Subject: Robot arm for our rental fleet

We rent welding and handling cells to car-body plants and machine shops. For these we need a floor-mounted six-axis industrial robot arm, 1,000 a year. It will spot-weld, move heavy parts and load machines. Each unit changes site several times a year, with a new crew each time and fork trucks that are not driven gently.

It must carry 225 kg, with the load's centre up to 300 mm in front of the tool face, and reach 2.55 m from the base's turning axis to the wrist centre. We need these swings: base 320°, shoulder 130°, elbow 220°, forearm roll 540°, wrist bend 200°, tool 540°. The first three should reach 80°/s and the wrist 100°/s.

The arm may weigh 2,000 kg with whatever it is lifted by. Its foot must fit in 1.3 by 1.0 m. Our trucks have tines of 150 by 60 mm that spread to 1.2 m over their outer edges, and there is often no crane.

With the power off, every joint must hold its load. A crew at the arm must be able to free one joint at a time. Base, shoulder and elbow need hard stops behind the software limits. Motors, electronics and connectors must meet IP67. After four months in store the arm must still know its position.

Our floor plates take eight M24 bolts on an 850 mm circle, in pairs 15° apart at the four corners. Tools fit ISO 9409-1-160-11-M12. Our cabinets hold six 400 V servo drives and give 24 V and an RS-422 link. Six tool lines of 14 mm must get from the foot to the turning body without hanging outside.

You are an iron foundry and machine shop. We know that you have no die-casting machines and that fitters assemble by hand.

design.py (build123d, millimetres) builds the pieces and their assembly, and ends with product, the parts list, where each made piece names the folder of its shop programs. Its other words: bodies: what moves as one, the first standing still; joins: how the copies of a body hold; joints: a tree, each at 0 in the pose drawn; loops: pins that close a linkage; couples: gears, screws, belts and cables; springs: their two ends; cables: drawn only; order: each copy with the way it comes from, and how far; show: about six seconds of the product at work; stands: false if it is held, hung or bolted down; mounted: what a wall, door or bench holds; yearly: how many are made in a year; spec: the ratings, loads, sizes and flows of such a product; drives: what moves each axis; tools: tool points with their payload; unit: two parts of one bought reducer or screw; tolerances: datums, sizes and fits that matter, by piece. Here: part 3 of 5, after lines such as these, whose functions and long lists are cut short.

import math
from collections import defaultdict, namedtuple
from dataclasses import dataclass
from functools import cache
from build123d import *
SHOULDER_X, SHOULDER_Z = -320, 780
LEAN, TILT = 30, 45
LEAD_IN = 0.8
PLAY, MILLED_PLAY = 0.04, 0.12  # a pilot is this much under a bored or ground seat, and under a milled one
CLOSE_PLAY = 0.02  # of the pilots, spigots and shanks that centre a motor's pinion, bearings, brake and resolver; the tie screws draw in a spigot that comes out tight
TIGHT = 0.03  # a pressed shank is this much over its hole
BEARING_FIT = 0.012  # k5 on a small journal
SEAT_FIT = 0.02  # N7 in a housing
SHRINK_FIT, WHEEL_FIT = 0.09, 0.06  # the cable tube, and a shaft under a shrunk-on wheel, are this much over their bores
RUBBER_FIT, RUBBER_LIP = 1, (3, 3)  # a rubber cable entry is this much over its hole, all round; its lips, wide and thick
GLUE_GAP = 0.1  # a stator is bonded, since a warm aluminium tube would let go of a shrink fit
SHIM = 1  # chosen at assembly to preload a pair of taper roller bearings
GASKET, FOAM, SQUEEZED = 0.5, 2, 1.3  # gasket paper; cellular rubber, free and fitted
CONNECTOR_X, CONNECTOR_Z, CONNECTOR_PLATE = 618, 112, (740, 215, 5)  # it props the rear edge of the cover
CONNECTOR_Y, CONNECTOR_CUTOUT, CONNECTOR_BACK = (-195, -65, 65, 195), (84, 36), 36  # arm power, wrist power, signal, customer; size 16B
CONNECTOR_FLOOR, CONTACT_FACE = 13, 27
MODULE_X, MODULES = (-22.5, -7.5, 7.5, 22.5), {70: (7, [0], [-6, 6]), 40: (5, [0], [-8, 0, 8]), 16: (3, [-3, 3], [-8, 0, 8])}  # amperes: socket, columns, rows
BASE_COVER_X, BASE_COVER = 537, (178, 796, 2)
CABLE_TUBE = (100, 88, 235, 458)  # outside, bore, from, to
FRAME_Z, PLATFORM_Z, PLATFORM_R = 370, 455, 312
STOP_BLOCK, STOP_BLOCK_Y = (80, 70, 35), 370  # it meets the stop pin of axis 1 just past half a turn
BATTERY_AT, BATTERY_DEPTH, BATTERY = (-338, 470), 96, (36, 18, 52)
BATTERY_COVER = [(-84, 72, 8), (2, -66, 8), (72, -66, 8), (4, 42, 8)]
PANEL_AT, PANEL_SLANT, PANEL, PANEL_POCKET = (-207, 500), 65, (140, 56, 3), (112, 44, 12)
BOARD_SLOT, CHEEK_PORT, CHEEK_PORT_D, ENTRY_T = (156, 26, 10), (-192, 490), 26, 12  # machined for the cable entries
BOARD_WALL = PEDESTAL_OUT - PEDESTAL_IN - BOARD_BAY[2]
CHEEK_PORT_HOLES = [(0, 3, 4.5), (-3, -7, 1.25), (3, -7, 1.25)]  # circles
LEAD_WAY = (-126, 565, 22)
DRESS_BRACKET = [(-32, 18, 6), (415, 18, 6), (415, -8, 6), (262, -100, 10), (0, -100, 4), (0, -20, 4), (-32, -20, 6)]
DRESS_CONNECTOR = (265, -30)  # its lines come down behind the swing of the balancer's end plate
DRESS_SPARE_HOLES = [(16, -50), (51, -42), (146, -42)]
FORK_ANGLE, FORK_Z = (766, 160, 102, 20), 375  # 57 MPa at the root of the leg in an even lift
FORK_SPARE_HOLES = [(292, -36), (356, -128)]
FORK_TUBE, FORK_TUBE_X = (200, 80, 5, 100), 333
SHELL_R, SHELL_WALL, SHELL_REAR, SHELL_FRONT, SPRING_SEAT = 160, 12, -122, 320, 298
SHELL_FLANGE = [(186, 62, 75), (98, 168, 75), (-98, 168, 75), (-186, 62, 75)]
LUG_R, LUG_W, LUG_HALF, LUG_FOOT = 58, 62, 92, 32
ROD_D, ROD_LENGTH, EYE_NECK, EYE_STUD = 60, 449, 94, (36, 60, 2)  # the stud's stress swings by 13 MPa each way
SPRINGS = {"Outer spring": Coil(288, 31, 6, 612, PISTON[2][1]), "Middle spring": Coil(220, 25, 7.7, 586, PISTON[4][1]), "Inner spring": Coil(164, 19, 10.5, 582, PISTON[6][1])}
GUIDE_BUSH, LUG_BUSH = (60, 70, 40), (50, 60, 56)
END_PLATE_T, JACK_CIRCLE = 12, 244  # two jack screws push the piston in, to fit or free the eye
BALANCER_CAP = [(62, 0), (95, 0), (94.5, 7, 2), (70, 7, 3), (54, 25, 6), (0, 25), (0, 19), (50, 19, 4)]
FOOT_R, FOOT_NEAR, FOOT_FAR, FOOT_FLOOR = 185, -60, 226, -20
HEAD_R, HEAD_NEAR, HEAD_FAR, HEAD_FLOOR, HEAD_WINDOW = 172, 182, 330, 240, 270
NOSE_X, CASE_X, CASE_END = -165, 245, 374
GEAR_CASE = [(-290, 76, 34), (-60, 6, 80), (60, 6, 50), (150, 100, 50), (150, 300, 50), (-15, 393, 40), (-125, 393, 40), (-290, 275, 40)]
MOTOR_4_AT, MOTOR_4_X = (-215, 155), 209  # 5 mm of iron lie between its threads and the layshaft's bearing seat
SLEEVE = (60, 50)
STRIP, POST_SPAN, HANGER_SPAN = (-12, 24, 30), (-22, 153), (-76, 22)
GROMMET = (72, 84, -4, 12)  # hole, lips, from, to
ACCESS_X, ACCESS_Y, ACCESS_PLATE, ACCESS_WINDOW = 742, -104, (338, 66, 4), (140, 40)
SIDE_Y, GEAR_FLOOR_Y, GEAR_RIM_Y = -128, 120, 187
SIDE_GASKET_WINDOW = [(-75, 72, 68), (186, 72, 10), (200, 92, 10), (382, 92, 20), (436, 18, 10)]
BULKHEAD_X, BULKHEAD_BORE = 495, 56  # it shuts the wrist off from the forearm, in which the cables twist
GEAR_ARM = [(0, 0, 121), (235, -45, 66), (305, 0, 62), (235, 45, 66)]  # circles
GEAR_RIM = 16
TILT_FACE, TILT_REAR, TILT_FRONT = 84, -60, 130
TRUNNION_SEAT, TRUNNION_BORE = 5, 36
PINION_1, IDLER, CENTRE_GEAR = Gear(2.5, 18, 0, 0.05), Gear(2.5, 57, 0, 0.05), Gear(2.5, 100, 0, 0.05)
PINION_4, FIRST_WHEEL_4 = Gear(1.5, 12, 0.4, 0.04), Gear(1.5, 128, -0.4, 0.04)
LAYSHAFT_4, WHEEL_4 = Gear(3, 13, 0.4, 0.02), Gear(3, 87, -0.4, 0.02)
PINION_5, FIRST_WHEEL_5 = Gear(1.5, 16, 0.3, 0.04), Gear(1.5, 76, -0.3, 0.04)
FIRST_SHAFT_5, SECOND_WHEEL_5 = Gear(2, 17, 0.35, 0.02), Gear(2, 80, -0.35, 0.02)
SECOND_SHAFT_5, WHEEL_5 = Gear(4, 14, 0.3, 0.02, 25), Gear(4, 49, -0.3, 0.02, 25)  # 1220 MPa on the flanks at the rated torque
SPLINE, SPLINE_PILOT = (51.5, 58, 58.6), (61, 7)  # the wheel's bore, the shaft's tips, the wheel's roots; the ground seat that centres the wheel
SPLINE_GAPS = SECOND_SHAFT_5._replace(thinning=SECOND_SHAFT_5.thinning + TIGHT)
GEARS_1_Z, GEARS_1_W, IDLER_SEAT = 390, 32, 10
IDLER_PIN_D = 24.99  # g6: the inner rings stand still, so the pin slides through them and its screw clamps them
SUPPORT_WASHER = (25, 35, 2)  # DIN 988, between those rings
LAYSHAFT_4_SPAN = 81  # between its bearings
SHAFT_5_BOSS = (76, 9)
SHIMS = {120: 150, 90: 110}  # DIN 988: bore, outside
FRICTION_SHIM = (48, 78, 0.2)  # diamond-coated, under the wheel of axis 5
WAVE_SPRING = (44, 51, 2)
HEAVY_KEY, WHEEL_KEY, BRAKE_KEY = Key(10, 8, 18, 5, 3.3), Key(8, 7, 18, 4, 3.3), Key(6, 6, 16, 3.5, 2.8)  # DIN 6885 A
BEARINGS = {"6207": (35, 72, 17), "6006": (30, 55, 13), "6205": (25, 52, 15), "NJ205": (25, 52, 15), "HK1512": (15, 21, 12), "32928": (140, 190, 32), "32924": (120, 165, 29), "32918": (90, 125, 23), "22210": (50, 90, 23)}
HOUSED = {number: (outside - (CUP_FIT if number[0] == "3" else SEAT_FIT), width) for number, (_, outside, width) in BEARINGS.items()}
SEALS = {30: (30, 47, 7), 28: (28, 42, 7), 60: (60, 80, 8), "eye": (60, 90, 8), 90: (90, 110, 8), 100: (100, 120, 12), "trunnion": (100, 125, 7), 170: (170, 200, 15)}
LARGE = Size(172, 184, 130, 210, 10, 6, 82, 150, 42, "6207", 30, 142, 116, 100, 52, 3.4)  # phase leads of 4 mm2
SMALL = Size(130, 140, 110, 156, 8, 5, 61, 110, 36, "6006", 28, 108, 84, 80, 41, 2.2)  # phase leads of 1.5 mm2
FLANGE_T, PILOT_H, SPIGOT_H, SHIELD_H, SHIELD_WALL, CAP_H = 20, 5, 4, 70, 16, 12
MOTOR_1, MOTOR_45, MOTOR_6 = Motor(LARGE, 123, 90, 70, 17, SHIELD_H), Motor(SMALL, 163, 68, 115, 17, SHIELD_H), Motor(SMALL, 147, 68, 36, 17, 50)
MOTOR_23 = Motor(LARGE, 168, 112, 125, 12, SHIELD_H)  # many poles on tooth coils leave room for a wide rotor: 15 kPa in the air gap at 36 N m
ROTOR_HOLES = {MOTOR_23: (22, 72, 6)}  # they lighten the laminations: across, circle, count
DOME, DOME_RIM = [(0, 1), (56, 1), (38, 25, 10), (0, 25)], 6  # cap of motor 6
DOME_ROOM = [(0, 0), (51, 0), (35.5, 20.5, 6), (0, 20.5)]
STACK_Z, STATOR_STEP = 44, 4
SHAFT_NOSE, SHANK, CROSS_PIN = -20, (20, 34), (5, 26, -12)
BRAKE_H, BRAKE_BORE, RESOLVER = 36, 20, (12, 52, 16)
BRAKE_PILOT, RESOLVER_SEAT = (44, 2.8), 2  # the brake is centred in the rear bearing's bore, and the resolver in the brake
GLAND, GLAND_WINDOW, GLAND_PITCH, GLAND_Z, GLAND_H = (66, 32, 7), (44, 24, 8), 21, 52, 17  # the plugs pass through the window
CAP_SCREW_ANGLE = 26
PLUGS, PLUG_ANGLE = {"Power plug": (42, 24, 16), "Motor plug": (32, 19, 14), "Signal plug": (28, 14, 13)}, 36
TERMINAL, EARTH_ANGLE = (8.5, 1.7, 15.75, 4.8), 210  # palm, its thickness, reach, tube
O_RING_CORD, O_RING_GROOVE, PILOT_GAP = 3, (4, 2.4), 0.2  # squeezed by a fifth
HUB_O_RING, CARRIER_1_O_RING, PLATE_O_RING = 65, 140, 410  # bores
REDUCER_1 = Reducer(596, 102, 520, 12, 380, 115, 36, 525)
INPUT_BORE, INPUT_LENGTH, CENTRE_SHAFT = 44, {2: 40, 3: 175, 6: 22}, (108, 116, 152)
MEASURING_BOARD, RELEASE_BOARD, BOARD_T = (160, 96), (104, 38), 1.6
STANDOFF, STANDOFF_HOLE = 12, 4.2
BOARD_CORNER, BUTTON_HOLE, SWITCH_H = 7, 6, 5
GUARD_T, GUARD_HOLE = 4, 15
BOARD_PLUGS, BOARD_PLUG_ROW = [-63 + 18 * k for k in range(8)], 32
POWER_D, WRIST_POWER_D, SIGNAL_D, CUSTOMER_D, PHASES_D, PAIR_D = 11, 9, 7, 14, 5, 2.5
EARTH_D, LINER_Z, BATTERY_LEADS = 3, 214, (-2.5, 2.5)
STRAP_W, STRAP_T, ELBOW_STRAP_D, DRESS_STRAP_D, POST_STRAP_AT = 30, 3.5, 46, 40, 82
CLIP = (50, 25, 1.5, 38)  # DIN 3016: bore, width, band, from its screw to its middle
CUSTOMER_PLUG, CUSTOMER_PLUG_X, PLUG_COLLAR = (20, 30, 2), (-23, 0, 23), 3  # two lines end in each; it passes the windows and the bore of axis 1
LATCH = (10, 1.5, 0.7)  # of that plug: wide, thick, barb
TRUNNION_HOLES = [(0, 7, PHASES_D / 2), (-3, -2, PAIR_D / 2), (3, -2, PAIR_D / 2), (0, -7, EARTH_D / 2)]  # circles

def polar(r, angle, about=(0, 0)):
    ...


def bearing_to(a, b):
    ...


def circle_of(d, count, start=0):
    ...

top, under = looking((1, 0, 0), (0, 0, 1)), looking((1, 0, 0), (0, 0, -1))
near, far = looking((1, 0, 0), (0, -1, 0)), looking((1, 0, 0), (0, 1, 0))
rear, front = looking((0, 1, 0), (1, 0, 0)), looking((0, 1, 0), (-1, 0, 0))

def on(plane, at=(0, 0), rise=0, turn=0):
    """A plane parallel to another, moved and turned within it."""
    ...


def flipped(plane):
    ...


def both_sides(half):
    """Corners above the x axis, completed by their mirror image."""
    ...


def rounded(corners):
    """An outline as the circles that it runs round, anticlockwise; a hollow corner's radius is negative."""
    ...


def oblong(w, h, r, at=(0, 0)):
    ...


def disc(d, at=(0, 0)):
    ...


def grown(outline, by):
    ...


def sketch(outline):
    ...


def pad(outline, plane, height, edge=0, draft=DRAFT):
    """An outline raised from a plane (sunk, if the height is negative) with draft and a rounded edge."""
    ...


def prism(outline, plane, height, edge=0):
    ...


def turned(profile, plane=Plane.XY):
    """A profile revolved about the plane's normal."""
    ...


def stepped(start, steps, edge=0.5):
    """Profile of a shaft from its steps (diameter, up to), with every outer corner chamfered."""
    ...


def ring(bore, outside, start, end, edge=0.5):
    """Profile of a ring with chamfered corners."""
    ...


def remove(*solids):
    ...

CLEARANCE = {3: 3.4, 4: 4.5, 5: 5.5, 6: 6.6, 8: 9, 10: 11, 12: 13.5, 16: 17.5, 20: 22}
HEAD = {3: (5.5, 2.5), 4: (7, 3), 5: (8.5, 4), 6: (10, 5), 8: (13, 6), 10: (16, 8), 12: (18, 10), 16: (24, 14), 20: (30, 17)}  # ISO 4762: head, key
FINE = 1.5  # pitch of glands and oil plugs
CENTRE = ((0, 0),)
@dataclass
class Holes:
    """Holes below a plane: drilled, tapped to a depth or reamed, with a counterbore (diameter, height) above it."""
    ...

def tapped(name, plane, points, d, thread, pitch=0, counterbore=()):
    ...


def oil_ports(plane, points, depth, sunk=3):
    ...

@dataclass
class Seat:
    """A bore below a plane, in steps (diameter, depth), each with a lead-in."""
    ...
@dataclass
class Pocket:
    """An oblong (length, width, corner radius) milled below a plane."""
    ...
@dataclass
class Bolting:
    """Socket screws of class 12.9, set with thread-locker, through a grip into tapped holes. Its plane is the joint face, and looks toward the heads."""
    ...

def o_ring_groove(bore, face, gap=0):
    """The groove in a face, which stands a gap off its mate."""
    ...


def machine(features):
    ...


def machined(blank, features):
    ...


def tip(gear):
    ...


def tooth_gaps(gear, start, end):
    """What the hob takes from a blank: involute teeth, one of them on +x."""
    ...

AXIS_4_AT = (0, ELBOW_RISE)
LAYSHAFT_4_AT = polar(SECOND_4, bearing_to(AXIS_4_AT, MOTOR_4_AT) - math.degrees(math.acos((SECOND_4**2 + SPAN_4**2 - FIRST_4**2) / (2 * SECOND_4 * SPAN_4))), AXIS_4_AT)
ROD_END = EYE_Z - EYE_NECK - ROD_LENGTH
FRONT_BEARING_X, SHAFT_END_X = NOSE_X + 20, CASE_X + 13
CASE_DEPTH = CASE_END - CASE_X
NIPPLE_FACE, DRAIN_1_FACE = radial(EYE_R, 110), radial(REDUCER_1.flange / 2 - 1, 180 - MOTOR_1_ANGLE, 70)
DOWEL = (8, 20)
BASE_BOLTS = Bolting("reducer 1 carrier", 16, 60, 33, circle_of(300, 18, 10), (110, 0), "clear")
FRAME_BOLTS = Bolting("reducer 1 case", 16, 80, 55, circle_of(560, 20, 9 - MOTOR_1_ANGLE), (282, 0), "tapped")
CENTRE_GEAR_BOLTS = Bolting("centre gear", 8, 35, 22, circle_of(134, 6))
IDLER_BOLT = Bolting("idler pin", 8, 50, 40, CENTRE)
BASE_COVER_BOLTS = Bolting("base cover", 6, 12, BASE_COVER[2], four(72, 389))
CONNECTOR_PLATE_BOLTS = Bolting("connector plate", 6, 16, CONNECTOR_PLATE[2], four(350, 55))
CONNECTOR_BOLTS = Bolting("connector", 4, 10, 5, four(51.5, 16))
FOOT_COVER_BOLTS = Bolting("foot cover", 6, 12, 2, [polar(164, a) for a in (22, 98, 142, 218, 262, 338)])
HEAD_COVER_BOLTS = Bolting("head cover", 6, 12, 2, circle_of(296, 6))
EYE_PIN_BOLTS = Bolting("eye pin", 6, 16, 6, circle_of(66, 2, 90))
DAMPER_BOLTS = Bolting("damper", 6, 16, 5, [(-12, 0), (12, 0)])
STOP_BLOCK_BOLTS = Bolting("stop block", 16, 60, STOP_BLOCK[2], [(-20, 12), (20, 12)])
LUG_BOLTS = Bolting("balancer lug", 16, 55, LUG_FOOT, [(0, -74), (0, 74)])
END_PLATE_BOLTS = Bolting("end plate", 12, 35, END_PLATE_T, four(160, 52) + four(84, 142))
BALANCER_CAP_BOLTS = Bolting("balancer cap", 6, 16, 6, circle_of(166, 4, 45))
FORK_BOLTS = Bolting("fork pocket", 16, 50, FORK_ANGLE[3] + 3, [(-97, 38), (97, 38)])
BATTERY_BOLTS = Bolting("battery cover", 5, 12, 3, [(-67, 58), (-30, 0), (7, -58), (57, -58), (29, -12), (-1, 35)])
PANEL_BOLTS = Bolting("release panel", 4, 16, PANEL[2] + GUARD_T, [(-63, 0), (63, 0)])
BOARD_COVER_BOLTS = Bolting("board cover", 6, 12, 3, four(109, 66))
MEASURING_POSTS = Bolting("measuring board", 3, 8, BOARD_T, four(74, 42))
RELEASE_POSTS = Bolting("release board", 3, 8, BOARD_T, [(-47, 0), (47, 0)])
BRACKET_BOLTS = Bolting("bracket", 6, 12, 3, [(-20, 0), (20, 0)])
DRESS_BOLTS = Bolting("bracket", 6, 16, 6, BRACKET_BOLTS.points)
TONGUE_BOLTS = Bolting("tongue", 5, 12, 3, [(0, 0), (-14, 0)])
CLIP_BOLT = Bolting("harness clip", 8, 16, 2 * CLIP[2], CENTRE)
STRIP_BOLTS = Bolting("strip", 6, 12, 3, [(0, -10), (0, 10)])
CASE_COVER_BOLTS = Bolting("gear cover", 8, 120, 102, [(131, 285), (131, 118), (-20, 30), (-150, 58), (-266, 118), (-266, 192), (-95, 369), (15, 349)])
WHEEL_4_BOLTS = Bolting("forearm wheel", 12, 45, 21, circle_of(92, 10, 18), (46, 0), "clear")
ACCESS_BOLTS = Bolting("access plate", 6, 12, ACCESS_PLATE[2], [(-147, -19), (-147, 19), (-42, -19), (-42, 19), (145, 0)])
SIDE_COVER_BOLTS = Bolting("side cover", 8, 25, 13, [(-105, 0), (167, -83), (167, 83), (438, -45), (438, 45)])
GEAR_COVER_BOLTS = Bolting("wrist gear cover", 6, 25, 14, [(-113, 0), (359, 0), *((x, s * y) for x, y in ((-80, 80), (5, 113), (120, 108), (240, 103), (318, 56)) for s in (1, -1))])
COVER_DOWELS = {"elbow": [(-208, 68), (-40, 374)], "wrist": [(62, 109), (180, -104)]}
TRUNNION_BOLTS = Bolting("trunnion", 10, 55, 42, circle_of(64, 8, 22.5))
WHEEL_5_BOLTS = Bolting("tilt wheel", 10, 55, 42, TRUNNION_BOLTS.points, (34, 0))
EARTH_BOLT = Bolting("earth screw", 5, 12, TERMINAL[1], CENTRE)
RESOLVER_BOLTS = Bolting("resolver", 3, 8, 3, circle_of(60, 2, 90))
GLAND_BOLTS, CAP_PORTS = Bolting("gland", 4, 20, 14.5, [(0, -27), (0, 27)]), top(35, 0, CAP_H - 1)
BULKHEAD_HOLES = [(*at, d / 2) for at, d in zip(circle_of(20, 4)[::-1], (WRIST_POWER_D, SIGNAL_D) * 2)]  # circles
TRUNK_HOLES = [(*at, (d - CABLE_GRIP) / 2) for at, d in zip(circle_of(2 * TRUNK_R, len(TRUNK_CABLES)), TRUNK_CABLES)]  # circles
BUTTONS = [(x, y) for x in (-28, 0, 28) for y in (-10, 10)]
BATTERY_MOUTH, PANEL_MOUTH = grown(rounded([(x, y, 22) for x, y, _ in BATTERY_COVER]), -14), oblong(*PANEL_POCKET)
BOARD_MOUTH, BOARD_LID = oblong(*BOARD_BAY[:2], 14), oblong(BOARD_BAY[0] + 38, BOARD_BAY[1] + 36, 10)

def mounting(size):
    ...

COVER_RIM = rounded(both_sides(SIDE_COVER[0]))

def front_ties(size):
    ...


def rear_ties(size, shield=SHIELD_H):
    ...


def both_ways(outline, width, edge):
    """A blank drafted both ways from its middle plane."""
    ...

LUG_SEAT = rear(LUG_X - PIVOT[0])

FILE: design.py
@cache
def lug_casting():
    with BuildPart() as lug:
        seat = LUG_SEAT.origin.X
        add(both_ways(rounded(both_sides([(LUG_R, LUG_R, LUG_R - 1), (seat + LUG_FOOT + 1.5, LUG_R, 3), (seat + LUG_FOOT + 1.5, LUG_HALF, 6), (seat - 10, LUG_HALF, 6)])), LUG_W, 4))
        split(bisect_by=LUG_SEAT)
    return lug.part


LUG_CUTS = [Seat("bush seat", top(z=LUG_W / 2), [(LUG_BUSH[1], LUG_W)]), *LUG_BOLTS.clear(on(LUG_SEAT, turn=90), 4)]


def make_lug():
    return machined(lug_casting(), LUG_CUTS)


BALANCER_CAP_CUTS = BALANCER_CAP_BOLTS.clear(sunk=2)


def make_balancer_cap():
    return machined(turned(BALANCER_CAP), BALANCER_CAP_CUTS)


def spring_length(name):
    return SPRING_SEAT - ROD_END - SPRINGS[name].seat


def spring(name):
    outside, wire = SPRINGS[name][:2]
    with BuildPart() as coil:
        with BuildSketch():
            Circle(outside / 2)
            Circle(outside / 2 - wire, mode=Mode.SUBTRACT)
        extrude(amount=spring_length(name))
    return coil.part


def make_outer_spring():
    return spring("Outer spring")


def make_middle_spring():
    return spring("Middle spring")


def make_inner_spring():
    return spring("Inner spring")


# ======== Shafts, gears and other turned pieces

@dataclass
class Round:
    """A turned piece: outside and bore as steps (diameter, up to), teeth as (gear, from, to), a key as (size, seat diameter, middle)."""
    start: float
    outside: list
    bore: list = ()
    teeth: tuple = ()
    key: tuple = ()
    cuts: list = ()

    @property
    def profile(self):
        outside = stepped(self.start, self.outside)
        if not self.bore:
            return outside
        inside, level, sizes = [], self.start, [math.inf, *(d for d, _ in self.bore), math.inf]
        for k, (d, end) in enumerate(self.bore):
            inside += [(d / 2 + 0.5, level), (d / 2, level + 0.5)] if d < sizes[k] else [(d / 2, level)]
            inside += [(d / 2, end - 0.5), (d / 2 + 0.5, end)] if d < sizes[k + 2] else [(d / 2, end)]
            level = end
        return outside[1:-1] + inside[::-1]

    @property
    def key_floor(self):
        size, d, middle = self.key
        return Plane((d / 2 - size.shaft, 0, middle), (0, 0, 1), (1, 0, 0))

    def solid(self):
        with BuildPart() as piece:
            add(turned(self.profile))
            if self.key and self.bore:
                size, d, _ = self.key
                with BuildSketch(Plane.XY.offset(self.start)):
                    Rectangle(d / 2 + size.hub, size.width, align=(Align.MIN, Align.CENTER))
                extrude(amount=self.outside[-1][1] - self.start, mode=Mode.SUBTRACT)
            elif self.key:
                size = self.key[0]
                remove(prism(oblong(size.length, size.width, size.width / 2), self.key_floor, size.height))
            machine(self.cuts)
            if self.teeth:
                remove(tooth_gaps(*self.teeth))
        return piece.part


def journal(bearing):
    return BEARINGS[bearing][0] + BEARING_FIT


def cross_hole(d, z):
    return Holes("cross pin hole", rear(d / 2, 0, z), CENTRE, CROSS_PIN[0], d + 1)


def pinion(gear, stem, end, pilot=()):
    """A pinion whose shank slides into a motor's shaft, is turned until the spring pin enters, and is bonded; z = 0 is the shaft's end."""
    return Round(-SHANK[1], [(SHANK[0] - CLOSE_PLAY, 0), *stem, (tip(gear), end), *pilot], teeth=(gear, stem[-1][1], end), cuts=[cross_hole(SHANK[0] + 1, SHAFT_NOSE - CROSS_PIN[2])])


def keyed_wheel(gear, bore, width, key):
    return Round(0, [(tip(gear), width)], [(bore, width)], (gear, 0, width), (key, bore, 0))


def motor_shaft(motor):
    size, shield = motor.size, FLANGE_T + motor.tube
    inner, sensor = FLANGE_T + SPIGOT_H, shield + SHIELD_WALL + BRAKE_H - RESOLVER_SEAT
    steps = [(size.nose, inner - BEARINGS[size.bearing][2]), (journal(size.bearing), inner), (size.core + 4, STACK_Z), (size.core + TIGHT, STACK_Z + motor.stack), (32, shield - SPIGOT_H),
             (journal("6205"), shield + 12), (BRAKE_BORE + BEARING_FIT, sensor), (RESOLVER[0] + BEARING_FIT, sensor + RESOLVER[2])]
    return Round(SHAFT_NOSE, steps, key=(BRAKE_KEY, BRAKE_BORE, shield + SHIELD_WALL + 14),
                 cuts=[Holes("pinion bore", under(z=SHAFT_NOSE), CENTRE, SHANK[0], SHANK[1] + 1, reamed=True), cross_hole(size.nose + 1, CROSS_PIN[2])])


TRUNNION_HUB = [(BEARINGS["32918"][0] - PLAY, TRUNNION_SEAT + 1), (BEARINGS["32918"][0] + TIGHT, GEAR_FLOOR_Y - TILT_FACE + TRUNNION_SEAT + SHIM)]
SHAFT_5_Y = GEAR_FLOOR_Y + SHAFT_5_BOSS[1] - BEARINGS["NJ205"][2]
SHAFT_5_END = [(29.5, GEAR_RIM_Y + GASKET - SHAFT_5_Y), (journal("NJ205"), GEAR_RIM_Y + GASKET - SHAFT_5_Y + BEARINGS["NJ205"][2])]
PINION_4_REACH = CASE_X - MOTOR_4_X + SHAFT_NOSE  # from the motor's shaft to the face of the gear case
ROUNDS = {
    "Pinion 1": pinion(PINION_1, [(36, 18)], 18 + GEARS_1_W),
    "Pinion 4": pinion(PINION_4, [(tip(PINION_4), PINION_4_REACH + 32), (15, PINION_4_REACH + 51)], PINION_4_REACH + 80.5, [(BEARINGS["HK1512"][0] - 0.01, PINION_4_REACH + 93)]),
    "Pinion 5": pinion(PINION_5, [(24, 3), (20, 19)], 43),
    "Idler": Round(0, [(tip(IDLER), GEARS_1_W)], [HOUSED["6205"], (46, 17), (HOUSED["6205"][0], GEARS_1_W)], (IDLER, 0, GEARS_1_W)),
    "Idler pin": Round(0.5 - IDLER_SEAT, [(IDLER_PIN_D, GEARS_1_W + 4), (32, GEARS_1_W + 8)], cuts=IDLER_BOLT.clear(top(z=-IDLER_SEAT), 10)),
    "Idler spacer": Round(0, [(32, 4)], [(25.1, 4)]),
    "Centre gear": Round(0, [(tip(CENTRE_GEAR), GEARS_1_W)], [(CENTRE_SHAFT[1], GEARS_1_W)], (CENTRE_GEAR, 0, GEARS_1_W), cuts=CENTRE_GEAR_BOLTS.clear(sunk=10)),
    "Cable tube": Round(0, [(CABLE_TUBE[0] + SHRINK_FIT, 22), (CABLE_TUBE[0], CABLE_TUBE[3] - CABLE_TUBE[2])], [(CABLE_TUBE[1], CABLE_TUBE[3] - CABLE_TUBE[2])]),
    "Eye pin": Round(-145, [(48, -142), (50 + TIGHT, 0), (80, EYE_PIN_BOLTS.grip)], cuts=[*EYE_PIN_BOLTS.clear(), tapped("puller thread", top(z=EYE_PIN_BOLTS.grip), CENTRE, 16, 24)]),
    "Eye spacer": Round(0, [(60, 20.4)], [(50.1, 20.4)]),
    "Layshaft 4": Round(-15, [(journal("NJ205"), 0), (31, 3), (tip(LAYSHAFT_4), 53), (32 + WHEEL_FIT, 77), (30, LAYSHAFT_4_SPAN), (journal("NJ205"), LAYSHAFT_4_SPAN + 15)], teeth=(LAYSHAFT_4, 3, 53), key=(HEAVY_KEY, 32, 65)),
    "First wheel 4": keyed_wheel(FIRST_WHEEL_4, 32, 24, HEAVY_KEY),
    "Wheel 4": Round(SHIM, [(140, 5), (tip(WHEEL_4), 45)], [(120 + PLAY, SHAFT_END_X - CASE_X), (SLEEVE[1], 30), (SLEEVE[0], 45)], (WHEEL_4, 5, 45),
                     cuts=[*WHEEL_4_BOLTS.clear(top(z=SHAFT_END_X - CASE_X), 11), o_ring_groove(HUB_O_RING, under(z=SHAFT_END_X - CASE_X))]),
    "Cable sleeve": Round(0, [(SLEEVE[0] + TIGHT, 17), (SLEEVE[0], CASE_DEPTH - 24)], [(SLEEVE[1], CASE_DEPTH - 24)]),
    "First shaft 5": Round(0, [(journal("NJ205"), 15), (29.5, 21), (30 + WHEEL_FIT, 42), (tip(FIRST_SHAFT_5), 72), *SHAFT_5_END], teeth=(FIRST_SHAFT_5, 42, 72), key=(WHEEL_KEY, 30, 31.5)),
    "First wheel 5": keyed_wheel(FIRST_WHEEL_5, 30, 21, WHEEL_KEY),
    "Second shaft 5": Round(0, [(journal("NJ205"), 15), (31, 16.5), (tip(SECOND_SHAFT_5), 52), (SPLINE_PILOT[0] + WHEEL_FIT, 51.5 + SPLINE_PILOT[1]), (SPLINE[1], 72), *SHAFT_5_END],
                            teeth=(SECOND_SHAFT_5, 16.5, 72)),
    "Second wheel 5": Round(0, [(tip(SECOND_WHEEL_5), 20)], [SPLINE_PILOT, (SPLINE[0], 20)], (SECOND_WHEEL_5, 0, 20)),
    "Wheel 5": Round(FRICTION_SHIM[2], [*TRUNNION_HUB, (102, 51.5), (tip(WHEEL_5), 85.5)], teeth=(WHEEL_5, 51.5, 85.5),
                     cuts=[*WHEEL_5_BOLTS.clear(sunk=43.5), o_ring_groove(SMALL.o_ring, under(z=FRICTION_SHIM[2]), FRICTION_SHIM[2])]),
    "Trunnion": Round(0, [*TRUNNION_HUB, (SEALS["trunnion"][0], 53)], [(TRUNNION_BORE, 53)], cuts=TRUNNION_BOLTS.clear(sunk=11)),
    "Motor shaft 1": motor_shaft(MOTOR_1),
    "Motor shaft 23": motor_shaft(MOTOR_23),
    "Motor shaft 45": motor_shaft(MOTOR_45),
    "Motor shaft 6": motor_shaft(MOTOR_6),
}


def make_pinion_1():
    return ROUNDS["Pinion 1"].solid()


def make_pinion_4():
    return ROUNDS["Pinion 4"].solid()


def make_pinion_5():
    return ROUNDS["Pinion 5"].solid()


def make_idler():
    return ROUNDS["Idler"].solid()


def make_idler_pin():
    return ROUNDS["Idler pin"].solid()


def make_idler_spacer():
    return ROUNDS["Idler spacer"].solid()


def make_centre_gear():
    return ROUNDS["Centre gear"].solid()


def make_cable_tube():
    return ROUNDS["Cable tube"].solid()


def make_eye_pin():
    return ROUNDS["Eye pin"].solid()


def make_eye_spacer():
    return ROUNDS["Eye spacer"].solid()


def make_layshaft_4():
    return ROUNDS["Layshaft 4"].solid()


def make_first_wheel_4():
    return ROUNDS["First wheel 4"].solid()


def make_wheel_4():
    return ROUNDS["Wheel 4"].solid()


def make_cable_sleeve():
    return ROUNDS["Cable sleeve"].solid()


def make_first_shaft_5():
    return ROUNDS["First shaft 5"].solid()


def make_first_wheel_5():
    return ROUNDS["First wheel 5"].solid()


def make_second_shaft_5():
    return ROUNDS["Second shaft 5"].solid()


def make_second_wheel_5():
    shape = ROUNDS["Second wheel 5"]
    width = shape.outside[-1][1]
    with BuildPart() as spline:
        add(prism(disc(SPLINE[2]), top(), width))
        remove(tooth_gaps(SPLINE_GAPS, 0, width))
    with BuildPart() as wheel:
        add(shape.solid())
        remove(spline.part)
    return wheel.part


def make_wheel_5():
    return ROUNDS["Wheel 5"].solid()


def make_trunnion():
    return ROUNDS["Trunnion"].solid()


def make_motor_shaft_1():
    return ROUNDS["Motor shaft 1"].solid()


def make_motor_shaft_23():
    return ROUNDS["Motor shaft 23"].solid()


def make_motor_shaft_45():
    return ROUNDS["Motor shaft 45"].solid()


def make_motor_shaft_6():
    return ROUNDS["Motor shaft 6"].solid()


# ======== Motor housings

def octagon(size):
    long, short = size.flats / 2, size.corners / math.sqrt(2) - size.flats / 2
    return [(*polar(math.hypot(long, short), quarter + side * bearing_to((0, 0), (long, short))), 6) for quarter in (0, 90, 180, 270) for side in (-1, 1)]


def cap_bolts(size, rim=CAP_H):
    return Bolting("cap", 5, 20 if rim == CAP_H else 12, rim - 2, [at for side in (-1, 1) for at in circle_of(2 * size.tie_r + 3, 4, side * CAP_SCREW_ANGLE)])


def brake_bolts(size):
    return Bolting("brake", 5, 40, BRAKE_H - 6, circle_of(size.brake - 12, 3))


def lead_hole(size):
    return 0, -(size.room + size.brake) / 4


def earth_face(size):
    return on(top(z=SHIELD_WALL), polar(-lead_hole(size)[1], EARTH_ANGLE), turn=EARTH_ANGLE + 90)


def plug_face(size, side):
    """Where the power plug (side -1) or the signal plug (side 1) lies on the brake; its x points to the glands."""
    return on(top(z=SHIELD_WALL + BRAKE_H), polar(size.plug_r, side * PLUG_ANGLE), turn=side * (PLUG_ANGLE - 90))


def plug_name(size, side):
    return "Signal plug" if side > 0 else "Power plug" if size == LARGE else "Motor plug"


def gland_face(size):
    return Plane((size.flats / 2 - 2.5, 0, GLAND_Z), (0, 0, -1), (1, 0, 0))


def gland_ports(plane, depth):
    across, seat = on(plane, turn=90), (GLAND[0] + 6, GLAND[1] + 8, GLAND[2] + 1)
    return [Pocket("gland seat", across.offset(3), seat, 3), Pocket("gland window", across, GLAND_WINDOW, depth), *GLAND_BOLTS.tapped(plane)]


def flange_casting(size):
    with BuildPart() as flange:
        add(pad(oblong(size.flats, size.flats, 12), top(), FLANGE_T))
        add(turned(stepped(-PILOT_H, [(size.pilot - CLOSE_PLAY, 1)], LEAD_IN)))
        add(turned(stepped(FLANGE_T - 1, [(size.stator - STATOR_STEP - CLOSE_PLAY, FLANGE_T + SPIGOT_H)], LEAD_IN)))
    return flange.part


def flange_cuts(size):
    _, outside, width = BEARINGS[size.bearing]
    return [Seat("bearing seat", top(z=FLANGE_T + SPIGOT_H), [HOUSED[size.bearing], (outside - 9, width + 1.5)]),
            Seat("seal seat", under(z=-PILOT_H), [SEALS[size.nose][1:], (size.nose + 8, PILOT_H + FLANGE_T + SPIGOT_H - width - 1)]),
            o_ring_groove(size.o_ring, under(z=-PILOT_H), PILOT_GAP),
            *mounting(size).clear(), *front_ties(size).clear(under(z=FLANGE_T), 7)]


def tube_bore(motor):
    wide, narrow, step = motor.size.stator / 2, (motor.size.stator - STATOR_STEP) / 2, STACK_Z - FLANGE_T
    return [(narrow + LEAD_IN, 0), (narrow, LEAD_IN), (narrow, step), (wide, step), (wide, motor.tube - LEAD_IN), (wide + LEAD_IN, motor.tube)]


def tube_cuts(motor):
    return [*front_ties(motor.size).tapped(under()), *rear_ties(motor.size).tapped(top(z=motor.tube))]


def stator_tube(motor):
    with BuildPart() as tube:
        add(prism(rounded(octagon(motor.size)), top(), motor.tube))
        remove(turned([(0, 0), *tube_bore(motor), (0, motor.tube)]))
        machine(tube_cuts(motor))
    return tube.part


def shield_casting(size, height=SHIELD_H):
    with BuildPart() as shield:
        add(pad(rounded(octagon(size)), top(), height))
        add(turned(stepped(-SPIGOT_H, [(size.stator - CLOSE_PLAY, 1)], LEAD_IN)))
    return shield.part


def shield_cuts(size, ports, height=SHIELD_H):
    return [Seat("bearing seat", under(z=-SPIGOT_H), [(BEARINGS["6205"][1] + SEAT_FIT, BEARINGS["6205"][2] + WAVE_SPRING[2]), (BRAKE_PILOT[0], SPIGOT_H + SHIELD_WALL + 1)]),
            Seat("brake room", top(z=height), [(size.room, height - SHIELD_WALL)]),
            Holes("lead hole", top(z=SHIELD_WALL), [lead_hole(size)], 10, SHIELD_WALL + SPIGOT_H + 1), *brake_bolts(size).tapped(top(z=SHIELD_WALL)),
            *EARTH_BOLT.tapped(flipped(earth_face(size).offset(-SHIELD_WALL - SPIGOT_H)), SHIELD_WALL + SPIGOT_H + 1),
            *rear_ties(size, height).clear(sunk=8), *cap_bolts(size).tapped(top(z=height)), *gland_ports(gland_face(size), 17) * ports]


def cap_casting(size):
    with BuildPart() as cap:
        add(pad(grown(rounded(octagon(size)), -1.5), top(), CAP_H, 3))
    return cap.part


def cap_cuts(size, ports):
    return [*cap_bolts(size).clear(sunk=3), *gland_ports(CAP_PORTS, CAP_H) * ports]


def make_large_flange():
    return machined(flange_casting(LARGE), flange_cuts(LARGE))


def make_small_flange():
    return machined(flange_casting(SMALL), flange_cuts(SMALL))


def make_stator_tube_1():
    return stator_tube(MOTOR_1)


def make_stator_tube_23():
    return stator_tube(MOTOR_23)


def make_stator_tube_45():
    return stator_tube(MOTOR_45)


def make_large_shield():
    return machined(shield_casting(LARGE), shield_cuts(LARGE, True))


def make_small_shield():
    return machined(shield_casting(SMALL), shield_cuts(SMALL, False))


def make_ported_shield():
    return machined(shield_casting(SMALL), shield_cuts(SMALL, True))


def make_short_shield():
    return machined(shield_casting(SMALL, MOTOR_6.shield), shield_cuts(SMALL, False, MOTOR_6.shield))


def domed_cap_casting():
    with BuildPart() as cap:
        add(pad(grown(rounded(octagon(SMALL)), -1.2), top(), DOME_RIM, 1.5))
        add(turned(DOME))
        remove(turned(DOME_ROOM))
    return cap.part


DOMED_CAP_CUTS = cap_bolts(SMALL, DOME_RIM).clear(sunk=3)


def make_domed_cap():
    return machined(domed_cap_casting(), DOMED_CAP_CUTS)


def make_large_cap():
    return machined(cap_casting(LARGE), cap_cuts(LARGE, False))


def make_small_cap():
    return machined(cap_casting(SMALL), cap_cuts(SMALL, False))


def make_ported_cap():
    return machined(cap_casting(SMALL), cap_cuts(SMALL, True))


# ======== Sheet pieces

@dataclass
class Sheet:
    """A flat sheet with the holes of its screws, and windows."""
    outline: list
    thickness: float
    screws: Bolting
    windows: list = ()

    @property
    def openings(self):
        return [*(disc(CLEARANCE[self.screws.d], at) for at in self.screws.points), *self.windows]

    def solid(self):
        with BuildPart() as sheet:
            with BuildSketch():
                add(sketch(self.outline))
                for opening in self.openings:
                    add(sketch(opening), mode=Mode.SUBTRACT)
            extrude(amount=self.thickness)
        return sheet.part


def shifted(points, by):
    return [(x + by[0], y + by[1]) for x, y in points]


def connector_threads(places, thickness):
    return [tapped("connector threads", top(z=thickness), [p for at in places for p in shifted(CONNECTOR_BOLTS.points, at)], CONNECTOR_BOLTS.d, thickness + 2)]


CONNECTORS = [(y, 0) for y in CONNECTOR_Y]
SHEETS = {
    "Base cover": Sheet(oblong(*BASE_COVER[:2], 8), BASE_COVER[2], BASE_COVER_BOLTS),
    "Connector plate": Sheet(oblong(*CONNECTOR_PLATE[:2], 6), CONNECTOR_PLATE[2], CONNECTOR_PLATE_BOLTS, [oblong(*CONNECTOR_CUTOUT, 3, at) for at in CONNECTORS]),
    "Battery cover": Sheet(rounded(BATTERY_COVER), BATTERY_BOLTS.grip, BATTERY_BOLTS),
    "Release panel": Sheet(oblong(*PANEL[:2], PANEL[1] / 2), PANEL[2], PANEL_BOLTS, [*(disc(BUTTON_HOLE, at) for at in BUTTONS), *(disc(STANDOFF_HOLE, at) for at in RELEASE_POSTS.points)]),
    "Button guard": Sheet(oblong(*PANEL[:2], PANEL[1] / 2), GUARD_T, PANEL_BOLTS, [disc(GUARD_HOLE, at) for at in BUTTONS]),
    "Board cover": Sheet(BOARD_LID, BOARD_COVER_BOLTS.grip, BOARD_COVER_BOLTS, [disc(STANDOFF_HOLE, at) for at in MEASURING_POSTS.points]),
    "Foot cover": Sheet(disc(2 * FOOT_R - 18), FOOT_COVER_BOLTS.grip, FOOT_COVER_BOLTS, [disc(GROMMET[0])]),
    "Head cover": Sheet(disc(2 * HEAD_R - 24), HEAD_COVER_BOLTS.grip, HEAD_COVER_BOLTS, [disc(GROMMET[0])]),
    "Access plate": Sheet(oblong(*ACCESS_PLATE[:2], 20), ACCESS_PLATE[2], ACCESS_BOLTS),
    "End plate": Sheet(grown(rounded(both_sides(SHELL_FLANGE)), -2), END_PLATE_T, END_PLATE_BOLTS, [disc(100)]),
    "Guide plate": Sheet(oblong(70, 34, 4, (0, 5)), BRACKET_BOLTS.grip, BRACKET_BOLTS, [oblong(24, 4, 2, (0, 15))]),
    "Dress bracket": Sheet(rounded(DRESS_BRACKET), DRESS_BOLTS.grip, DRESS_BOLTS, [oblong(*CONNECTOR_CUTOUT, 3, DRESS_CONNECTOR), *(disc(11, at) for at in DRESS_SPARE_HOLES)]),
    "Large cap gasket": Sheet(grown(rounded(octagon(LARGE)), -1.5), GASKET, cap_bolts(LARGE), [disc(LARGE.room)]),
    "Small cap gasket": Sheet(grown(rounded(octagon(SMALL)), -1.5), GASKET, cap_bolts(SMALL), [disc(SMALL.room)]),
    "Battery gasket": Sheet(rounded(BATTERY_COVER), FOAM, BATTERY_BOLTS, [BATTERY_MOUTH]),
    "Panel gasket": Sheet(oblong(*PANEL[:2], PANEL[1] / 2), FOAM, PANEL_BOLTS, [PANEL_MOUTH]),
    "Board gasket": Sheet(BOARD_LID, FOAM, BOARD_COVER_BOLTS, [BOARD_MOUTH]),
    "Side gasket": Sheet(COVER_RIM, FOAM, SIDE_COVER_BOLTS, [rounded(both_sides(SIDE_GASKET_WINDOW))]),
    "Harness tongue": Sheet(oblong(82, 12, 6, (19, 0)), TONGUE_BOLTS.grip, TONGUE_BOLTS),
    "Elbow gasket": Sheet(rounded(GEAR_CASE), GASKET, CASE_COVER_BOLTS, [[(*AXIS_4_AT, 138), (*LAYSHAFT_4_AT, 100), (*MOTOR_4_AT, 42)], *(disc(DOWEL[0] + 0.5, at) for at in COVER_DOWELS["elbow"])]),
    "Wrist gasket": Sheet(GEAR_ARM, GASKET, GEAR_COVER_BOLTS, [grown(GEAR_ARM, -GEAR_RIM), *(disc(DOWEL[0] + 0.5, at) for at in COVER_DOWELS["wrist"])]),
}


def make_base_cover():
    return SHEETS["Base cover"].solid()


def make_battery_cover():
    return SHEETS["Battery cover"].solid()


def make_release_panel():
    return SHEETS["Release panel"].solid()


def make_button_guard():
    return SHEETS["Button guard"].solid()


def make_board_cover():
    return SHEETS["Board cover"].solid()


def make_foot_cover():
    return SHEETS["Foot cover"].solid()


def make_head_cover():
    return SHEETS["Head cover"].solid()


def make_access_plate():
    return SHEETS["Access plate"].solid()


JACK_THREADS = tapped("jack threads", top(z=END_PLATE_T), circle_of(JACK_CIRCLE, 2), 16, END_PLATE_T + 3, FINE)
END_PLATE_CUTS = [*BALANCER_CAP_BOLTS.tapped(top(z=END_PLATE_T), END_PLATE_T + 2), JACK_THREADS]


def make_end_plate():
    return machined(SHEETS["End plate"].solid(), END_PLATE_CUTS)


def make_guide_plate():
    return SHEETS["Guide plate"].solid()


def make_large_cap_gasket():
    return SHEETS["Large cap gasket"].solid()


def make_small_cap_gasket():
    return SHEETS["Small cap gasket"].solid()


def make_battery_gasket():
    return SHEETS["Battery gasket"].solid()


def make_panel_gasket():
    return SHEETS["Panel gasket"].solid()


def make_board_gasket():
    return SHEETS["Board gasket"].solid()


def make_side_gasket():
    return SHEETS["Side gasket"].solid()


def make_harness_tongue():
    return SHEETS["Harness tongue"].solid()


def make_elbow_gasket():
    return SHEETS["Elbow gasket"].solid()


def make_wrist_gasket():
    return SHEETS["Wrist gasket"].solid()


def make_connector_plate():
    return machined(SHEETS["Connector plate"].solid(), connector_threads(CONNECTORS, CONNECTOR_PLATE[2]))


def make_dress_bracket():
    return machined(SHEETS["Dress bracket"].solid(), connector_threads([DRESS_CONNECTOR], DRESS_BOLTS.grip))


def strip(start, end):
    """A bent angle that cables are tied to."""
    t, (heel, toe, leg) = STRIP_BOLTS.grip, STRIP
    with BuildPart() as angle:
        add(prism(rounded([(heel, 0), (toe, 0, 2 * t), (toe, leg), (toe - t, leg), (toe - t, t, t), (heel, t)]), near(y=end), end - start))
        with Locations(*STRIP_BOLTS.points):
            Hole(CLEARANCE[STRIP_BOLTS.d] / 2)
    return angle.part


def make_cable_post():
    return strip(*POST_SPAN)


def make_cable_hanger():
    return strip(*HANGER_SPAN)


# ======== Fork-lift pockets and the stop of axis 1

FORK_ANGLE_CUTS = [Holes("screw holes", top(z=FORK_ANGLE[3]), FORK_BOLTS.points, CLEARANCE[16], FORK_ANGLE[3] + 1), Holes("spare holes", far(y=FORK_ANGLE[3]), FORK_SPARE_HOLES, 14, FORK_ANGLE[3] + 1)]


def make_fork_angle():
    length, wide, high, t = FORK_ANGLE
    with BuildPart() as angle:
        with BuildSketch(Plane.YZ):
            Polygon((0, 0), (high, 0), (high, t), (t, t), (t, wide), (0, wide), align=None)
        extrude(amount=length / 2, both=True)
        machine(FORK_ANGLE_CUTS)
    return angle.part


def make_fork_tube():
    wide, high, t, length = FORK_TUBE
    with BuildPart() as tube:
        with BuildSketch():
            RectangleRounded(wide, high, 2 * t)
            RectangleRounded(wide - 2 * t, high - 2 * t, t, mode=Mode.SUBTRACT)
        extrude(amount=length)
    return tube.part


def make_stop_block():
    with BuildPart() as block:
        with BuildSketch():
            Rectangle(*STOP_BLOCK[:2])
        extrude(amount=STOP_BLOCK[2])
        machine(STOP_BLOCK_BOLTS.clear())
    return block.part

# ======== Bought parts

def hexagon(flats, plane, height):
    with BuildPart() as bar:
        with BuildSketch(plane):
            RegularPolygon(flats / 2, 6, major_radius=False)
        extrude(amount=height)
    return bar.part


def make_screw(d, length):
    head, key = HEAD[d]
    with BuildPart() as screw:
        add(turned([(0, -length), (d / 2 - 0.4, -length), (d / 2, 0.4 - length), (d / 2, 0), (head / 2, 0), (head / 2, 0.9 * d), (head / 2 - 0.09 * d, d), (0, d)]))
        remove(hexagon(key, top(z=d), -0.55 * d))
    return screw.part


def make_pin(d, length):
    return turned(stepped(0, [(d, length)], d / 10))


def make_spring_pin(d, length):
    with BuildPart() as pin:
        add(turned(ring(0.6 * d, d, 0, length, 0.3)))
        remove(prism(oblong(d / 2, 0.6, 0.1, (d / 2, 0)), top(), length))
    return pin.part


def make_stud():
    return turned(stepped(-EYE_STUD[1], [(EYE_STUD[0], 0)]))


def make_ring(bore, outside, width):
    return turned(ring(bore, outside, 0, width))


def make_bush(bore, outside, width):
    return make_ring(bore + 0.06, outside, width)


def make_washer():
    return turned([(8.5, 0), (15, 0), (15, 3), (8.5, 3)])


def make_damper(size):
    """A polyurethane buffer on its steel backing plate, drawn as one solid"""
    return machined(prism(oblong(*size[:2], 4), top(), size[2], 3), DAMPER_BOLTS.clear(sunk=size[2]))


def make_key(size):
    return prism(oblong(size.length, size.width, size.width / 2), top(), size.height)


def make_standoff():
    return turned([(1.5, 0), (STANDOFF_HOLE / 2, 0), (STANDOFF_HOLE / 2, STANDOFF), (1.5, STANDOFF)])


def make_oil_plug():
    with BuildPart() as plug:
        add(turned(stepped(-10, [(16, 0), (21, 4)])))
        remove(hexagon(8, top(z=4), -7.5))
    return plug.part


def make_gland(power_d):
    """A split frame with its seal and two slit inserts, drawn as one solid"""
    with BuildPart() as gland:
        add(prism(oblong(*GLAND), on(top(), turn=90), GLAND_H, 2))
        remove(*(prism(disc(d, (0, side * GLAND_PITCH / 2)), top(), GLAND_H) for d, side in ((power_d, -1), (SIGNAL_D, 1))))
        machine(GLAND_BOLTS.clear(sunk=GLAND_H))
    return gland.part


def make_grommet(holes):
    """It snaps into a cover, and grips each cable in a hole of its own."""
    (hole, lip), (start, end), t = (d / 2 for d in GROMMET[:2]), GROMMET[2:], HEAD_COVER_BOLTS.grip
    with BuildPart() as grommet:
        add(turned([(0, start), (lip, start, 2), (lip, 0), (hole + RUBBER_FIT / 2, 0), (hole + RUBBER_FIT / 2, t), (lip, t), (lip, end, 2), (0, end)]))
        remove(*(prism([way], top(z=start), end - start) for way in holes))
    return grommet.part


def entry(outline, holes, wall=ENTRY_T, lips=True):
    """A split rubber block that is squeezed in its hole, with a lip on each side of the wall."""
    wide, thick = RUBBER_LIP
    with BuildPart() as seal:
        add(prism(grown(outline, RUBBER_FIT), top(), wall, 0 if lips else 1))
        if lips:
            add([prism(grown(outline, wide), top(z=z), way * thick, 2) for z, way in ((0, -1), (wall, 1))])
        remove(*(prism([hole], top(z=-thick), wall + 2 * thick) for hole in holes))
    return seal.part


def make_clip_insert():
    return entry(disc(CLIP[0]), TRUNK_HOLES, CLIP[1])


def make_harness_clip():
    """A steel band whose two ends the screw draws together, drawn as one solid"""
    bore, width, band, reach = CLIP
    loop = near(-reach, width / 2, bore / 2 + band)
    with BuildPart() as clip:
        add(prism(disc(bore + 2 * band), loop, width))
        add(prism(rounded(both_sides([(-reach, width / 2, 0), (10, width / 2, 6)])), top(), CLIP_BOLT.grip))
        remove(prism(disc(bore), loop, width))
        machine(CLIP_BOLT.clear())
    return clip.part


def make_long_cable_entry():
    return entry(oblong(*BOARD_SLOT), [(x, 0, SIGNAL_D / 2) for x in BOARD_PLUGS[:-1]] + [(BOARD_PLUGS[-1] + x, 0, PAIR_D / 2) for x in BATTERY_LEADS], BOARD_WALL)


def make_wrist_cable_entry():
    return entry(disc(BULKHEAD_BORE), BULKHEAD_HOLES)


def make_trunnion_cable_entry():
    return entry(disc(TRUNNION_BORE), TRUNNION_HOLES, lips=False)


def make_wall_bush():
    return entry(disc(2 * LEAD_WAY[2]), disc(29), lips=False)


def make_round_cable_entry():
    return entry(disc(CHEEK_PORT_D), CHEEK_PORT_HOLES)


def make_o_ring(bore):
    with BuildPart() as seal:
        Torus((bore + O_RING_CORD) / 2, O_RING_CORD / 2)
    return seal.part


def make_lip_seal(bore, outside, width):
    shape = [(0.2, 0), (1, 0), (1, 1), (0.78, 1), (0.75, 0.28), (0.35, 0.28), (0.35, 0.9), (0.2, 0.95), (0, 0.72), (0.18, 0.28)]
    return turned([((bore + a * (outside - bore)) / 2, b * width) for a, b in shape])


def rolling(number):
    """Pitch radius, radius of a ball or roller, and how far a taper roller leans."""
    bore, outside, _ = BEARINGS[number]
    return (bore + outside) / 4, (outside - bore) * (0.14 if number[0] == "6" else 0.1), 11 * (number[0] == "3")


def rollers(number):
    """A set of rollers, without its cage"""
    width, (pitch, r, lean) = BEARINGS[number][2], rolling(number)
    with BuildPart() as row:
        with Locations((0, 0, width / 2)), PolarLocations(pitch, round(1.8 * pitch / r)):
            Cylinder(r, 0.7 * width, rotation=(0, lean, 0))
    return row.part


def make_ribbed_outer_ring(number):
    """The outer ring of a cylindrical roller bearing keeps the rollers between its two ribs; drawn as one solid"""
    (_, outside, width), (pitch, r, _) = BEARINGS[number], rolling(number)
    track = pitch + r - 0.5
    with BuildPart() as race:
        add(turned([(track, 0), (outside / 2, 0, 1), (outside / 2, width, 1), (track, width)]))
        add([turned(ring(2 * pitch + r, outside - 3, z, z + 0.14 * width, 0.3)) for z in (0, 0.86 * width)])
        add(rollers(number))
    return race.part


def make_ribbed_inner_ring(number):
    """Its inner ring comes apart from it, with a rib at z = 0 and a lead-in at the other end."""
    (bore, _, width), (pitch, r, _) = BEARINGS[number], rolling(number)
    track, rib = pitch - r - 0.04, pitch - r / 2
    return turned([(bore / 2, 0, 1), (rib, 0), (rib, 0.14 * width), (track, 0.14 * width), (track, width - 2), (track - 0.6, width), (bore / 2, width, 0.6)])


def make_outer_ring(number):
    (_, outside, width), (pitch, r, lean) = BEARINGS[number], rolling(number)
    flare = width / 2 * math.tan(math.radians(lean))
    with BuildPart() as race:
        if number[0] == "6":
            add(turned(ring(2 * pitch + 1.3 * r, outside, 0, width)))
            with Locations((0, 0, width / 2)):
                Torus(pitch, r + 0.04, mode=Mode.SUBTRACT)
        else:
            track = pitch + r / math.cos(math.radians(lean)) + 0.04
            add(turned([(track - flare, 0), (outside / 2, 0, 1), (outside / 2, width, 1), (track + flare, width)]))
    return race.part


def make_inner_ring(number):
    """The inner ring with its balls or rollers as one solid, without the cage"""
    (bore, _, width), (pitch, r, lean) = BEARINGS[number], rolling(number)
    flare = width / 2 * math.tan(math.radians(lean))
    with BuildPart() as race:
        if number[0] == "6":
            add(turned(ring(bore, 2 * pitch - 1.3 * r, 0, width)))
            with Locations((0, 0, width / 2)), PolarLocations(pitch, 9):
                Sphere(r)
        else:
            track = pitch - r + 0.5
            add(turned([(bore / 2, 1, 1), (track - flare, 1), (track + flare, width), (bore / 2, width, 1)] if lean else ring(bore, 2 * track, 0, width)))
            add(rollers(number))
    return race.part


def make_stator(motor):
    bore, back, end, head = motor.rotor / 2 + 0.7, (motor.size.stator - GLUE_GAP) / 2, motor.stack, motor.winding
    return turned([(bore, 0), (bore + 3, 0), (bore + 3, -head, 4), (back - 5, -head, 4), (back - 5, 0), (back, 0), (back, end), (back - 5, end),
                   (back - 5, end + head, 4), (bore + 3, end + head, 4), (bore + 3, end), (bore, end)])


def make_rotor(motor):
    with BuildPart() as rotor:
        add(make_ring(motor.size.core, motor.rotor, motor.stack))
        if motor in ROTOR_HOLES:
            d, circle, count = ROTOR_HOLES[motor]
            with PolarLocations(circle / 2, count):
                Hole(d / 2)
    return rotor.part


def make_brake(size):
    r, pilot, seat, end, floor = size.brake / 2, (BRAKE_PILOT[0] - CLOSE_PLAY) / 2, (RESOLVER[1] + CLOSE_PLAY) / 2, -BRAKE_PILOT[1], BRAKE_H - RESOLVER_SEAT
    body = turned([(18, end), (pilot - 0.5, end), (pilot, end + 0.5), (pilot, 0), (r, 0, 1), (r, BRAKE_H, 1), (seat + 0.3, BRAKE_H), (seat, BRAKE_H - 0.3), (seat, floor),
                   (17.5, floor), (17.5, 11.2), (r - 12, 11.2), (r - 12, 4.8), (18, 4.8)])
    return machined(body, [*brake_bolts(size).clear(sunk=6), *RESOLVER_BOLTS.tapped(top(z=BRAKE_H))])


def make_brake_disc(size):
    return Round(2, [(34, 5), (size.brake - 26, 11), (34, 26)], [(BRAKE_BORE, 26)], key=(BRAKE_KEY, BRAKE_BORE, 0)).solid()


def make_resolver():
    with BuildPart() as stator:
        add(prism(disc(RESOLVER[1]), top(z=-RESOLVER_SEAT), RESOLVER[2]))
        add(prism(oblong(68, 9, 4.5), on(top(), turn=90), RESOLVER_BOLTS.grip))
        Hole(15.5)
        machine(RESOLVER_BOLTS.clear())
    return stator.part


def make_reducer_case(unit, bolts):
    body = [(unit.body - PLAY, 0), (unit.flange, unit.flange_t), (unit.body, unit.out - 7)]
    return Round(-unit.back, body, [(unit.carrier + 0.1, 0), (unit.carrier - 13.9, 18), (unit.carrier + 0.1, unit.out - 7)], cuts=[*bolts.clear(), o_ring_groove(unit.o_ring, under())]).solid()


def make_reducer_carrier(unit, bolts):
    body = [(unit.carrier - PLAY, -0.1), (unit.carrier - 14, 18.1), (unit.carrier - PLAY, unit.out)]
    return Round(1 - unit.back, body, [(INPUT_BORE, unit.out)], cuts=[*bolts.tapped(top(z=unit.out)), o_ring_groove(HUB_O_RING, top(z=unit.out))]).solid()


def make_input_gear(length, bearing_at=0):
    """A long one has a journal and a shoulder for its bearing."""
    stem = [(29, bearing_at), (journal("6006"), bearing_at + BEARINGS["6006"][2]), (35, length - 16)] if bearing_at else [(30, length - 16)]
    return Round(-SHANK[1], [(SHANK[0] - CLOSE_PLAY, 0), *stem, (INPUT_BORE - 1, length)], cuts=[cross_hole(SHANK[0] + 1, SHAFT_NOSE - CROSS_PIN[2])]).solid()


def make_hollow_reducer_case():
    unit = REDUCER_1
    with BuildPart() as case:
        add(Round(-unit.back, [(unit.body - PLAY, 0), (unit.flange, unit.flange_t)], [(CENTRE_SHAFT[2] + 0.1, 3), (450.1, 85), (unit.carrier + 0.1, unit.flange_t)]).solid())
        remove(*(prism(oblong(70, 32, 16, (19, 0)), on(top(z=FRAME_BOLTS.grip), at, turn=bearing_to((0, 0), at)), unit.flange_t) for at in FRAME_BOLTS.points))
        machine([*FRAME_BOLTS.clear(), o_ring_groove(unit.o_ring, under()), oil_ports(DRAIN_1_FACE, CENTRE, 70)])
        machine([Holes("holes for added stops", Plane(Rot(0, 0, 18 * k) * DRAIN_1_FACE.offset(1).location), CENTRE, 12, 16) for k in range(1, 20)])
    return case.part


def make_hollow_reducer_carrier():
    unit = REDUCER_1
    return Round(3.1, [(450, 84.9), (unit.carrier - PLAY, unit.out)], [(CENTRE_SHAFT[2] + 0.1, 70), (CENTRE_SHAFT[0], unit.out)], cuts=[*BASE_BOLTS.tapped(top(z=unit.out)), o_ring_groove(CARRIER_1_O_RING, top(z=unit.out))]).solid()


def make_centre_shaft():
    bore, spigot, outside = CENTRE_SHAFT
    return Round(FRAME_Z - GEARS_1_Z - 69.9, [(outside, 0), (spigot - PLAY, 6)], [(bore, 6)], cuts=CENTRE_GEAR_BOLTS.tapped()).solid()


def connector_housing():
    """A bulkhead housing of size 16B with its back shell."""
    with BuildPart() as housing:
        add(prism(oblong(114, 44, 4), top(), CONNECTOR_BOLTS.grip))
        add(prism(oblong(93, 43, 5), top(), CONTACT_FACE + 2))
        add(prism(oblong(CONNECTOR_CUTOUT[0] - 2, CONNECTOR_CUTOUT[1] - 2, 3), top(), -CONNECTOR_BACK))
        remove(prism(oblong(84, 35, 3), top(z=CONNECTOR_FLOOR), CONTACT_FACE))
        machine(CONNECTOR_BOLTS.clear())
    return housing.part


def contact_holes(amperes, middle=0):
    d, columns, rows = MODULES[amperes]
    return [prism(disc(d, (middle + x, y)), top(z=CONTACT_FACE), -10) for x in columns for y in rows]


def make_connector(insert):
    """A housing with four keyed modules; its leads are potted in the back shell."""
    with BuildPart() as connector:
        add(connector_housing())
        add(prism(oblong(66, 26, 2), top(z=CONNECTOR_FLOOR), CONTACT_FACE - CONNECTOR_FLOOR))
        for middle, amperes in zip(MODULE_X, insert):
            remove(*contact_holes(amperes, middle))
    return connector.part


def make_customer_housing():
    """The plugs of the customer's lines latch into it from behind."""
    with BuildPart() as housing:
        add(connector_housing())
        remove(*(prism(grown(oblong(*CUSTOMER_PLUG, (x, 0)), 0.1), top(z=-CONNECTOR_BACK), CONNECTOR_BACK + CONNECTOR_FLOOR) for x in CUSTOMER_PLUG_X))
    return housing.part


def make_customer_plug():
    """A sealed insert, moulded onto its lines, with a collar behind the housing and two latches in front."""
    (length, width, corner), (wide, thick, barb) = CUSTOMER_PLUG, LATCH
    side, catch = width / 2, CONNECTOR_FLOOR + 0.1
    arm = [(side - thick, 0), (side, 0), (side, catch), (side + barb, catch), (side, catch + 3), (side, catch + 6), (side - thick, catch + 6)]
    with BuildPart() as insert:
        add(prism(oblong(*CUSTOMER_PLUG), top(), -CONNECTOR_BACK))
        add(prism(grown(oblong(*CUSTOMER_PLUG), 1), top(z=-CONNECTOR_BACK), -PLUG_COLLAR))
        add(prism(oblong(length, width - 4 * thick, corner), top(), CONTACT_FACE, 0.5))
        add([prism(rounded([(way * y, z) for y, z in arm]), rear(-wide / 2), wide) for way in (-1, 1)])
        remove(*contact_holes(16))
    return insert.part


def make_plug(length, width, height):
    """A keyed plug latched in its socket."""
    with BuildPart() as pair:
        add(prism(oblong(length, width, 1), top(), height))
        remove(prism(oblong(12, 4, 0.5), top(z=height), -1))
    return pair.part


def make_strap(bore):
    return make_ring(bore, bore + 2 * STRAP_T, STRAP_W)


def make_earth_terminal():
    palm, t, reach, tube = TERMINAL
    with BuildPart() as lug:
        add(prism([(0, 0, palm / 2), (reach - 7, 0, 2)], top(), t))
        add(prism(disc(tube), rear(reach, 0, tube / 2 + 0.05), -7))
        remove(prism(disc(5.3), top(), t), prism(disc(3.1), rear(reach, 0, tube / 2), -4))
    return lug.part


def make_needle_bearing():
    bore, outside, width = BEARINGS["HK1512"]
    with BuildPart() as cup:
        add(make_ring(bore + 2, outside, width))
        with Locations((0, 0, width / 2)), PolarLocations(bore / 2 + 1.01, 20):
            Cylinder(1, width - 3)
    return cup.part


def make_friction_shim():
    return Sheet(disc(FRICTION_SHIM[1]), FRICTION_SHIM[2], WHEEL_5_BOLTS, [disc(FRICTION_SHIM[0]), disc(DOWEL[0] + 0.2, WHEEL_5_BOLTS.dowel)]).solid()


def make_shim(bore):
    return turned(ring(bore + 0.2, SHIMS[bore], 0, SHIM, 0.1))


def make_support_washer():
    bore, outside, thickness = SUPPORT_WASHER
    return turned(ring(bore + 0.2, outside, 0, thickness, 0.1))


def make_grease_nipple():
    with BuildPart() as nipple:
        add(turned([(1, -5.5), (3, -5.5), (3, 3), (2.2, 6), (3.25, 8.3), (2, 10.5), (1, 10.5)]))
        add(hexagon(7, top(), 3))
    return nipple.part


def make_tube_liner():
    (outside, bore), collar = CABLE_TUBE[:2], CABLE_TUBE[3] - LINER_Z
    return Round(0, [(bore, collar), (outside, collar + 2)], [(bore - 4, collar + 2)]).solid()


def make_button():
    """A sealing cap that snaps into the panel; its plunger ends just over the switch."""
    neck, t, end = BUTTON_HOLE / 2, PANEL[2], SWITCH_H + 0.2 - STANDOFF
    return turned([(0, end), (2, end), (neck + 0.6, -t - 1), (neck + 0.6, -t), (neck, -t), (neck, 0), (neck + 2, 0), (neck + 2, 2, 1.2), (0, 2)])


def make_battery():
    return prism(oblong(*BATTERY[:2], BATTERY[1] / 2), top(), BATTERY[2], 1)


# ======== Circuit boards, bare

def make_measuring_board():
    return Sheet(oblong(*MEASURING_BOARD, BOARD_CORNER), BOARD_T, MEASURING_POSTS).solid()


def make_release_board():
    return Sheet(oblong(*RELEASE_BOARD, BOARD_CORNER), BOARD_T, RELEASE_POSTS).solid()


# ======== Putting it together

WORLD = Location()
ARM = Pos(SHOULDER_X, 0, SHOULDER_Z) * Rot(0, LEAN, 0)
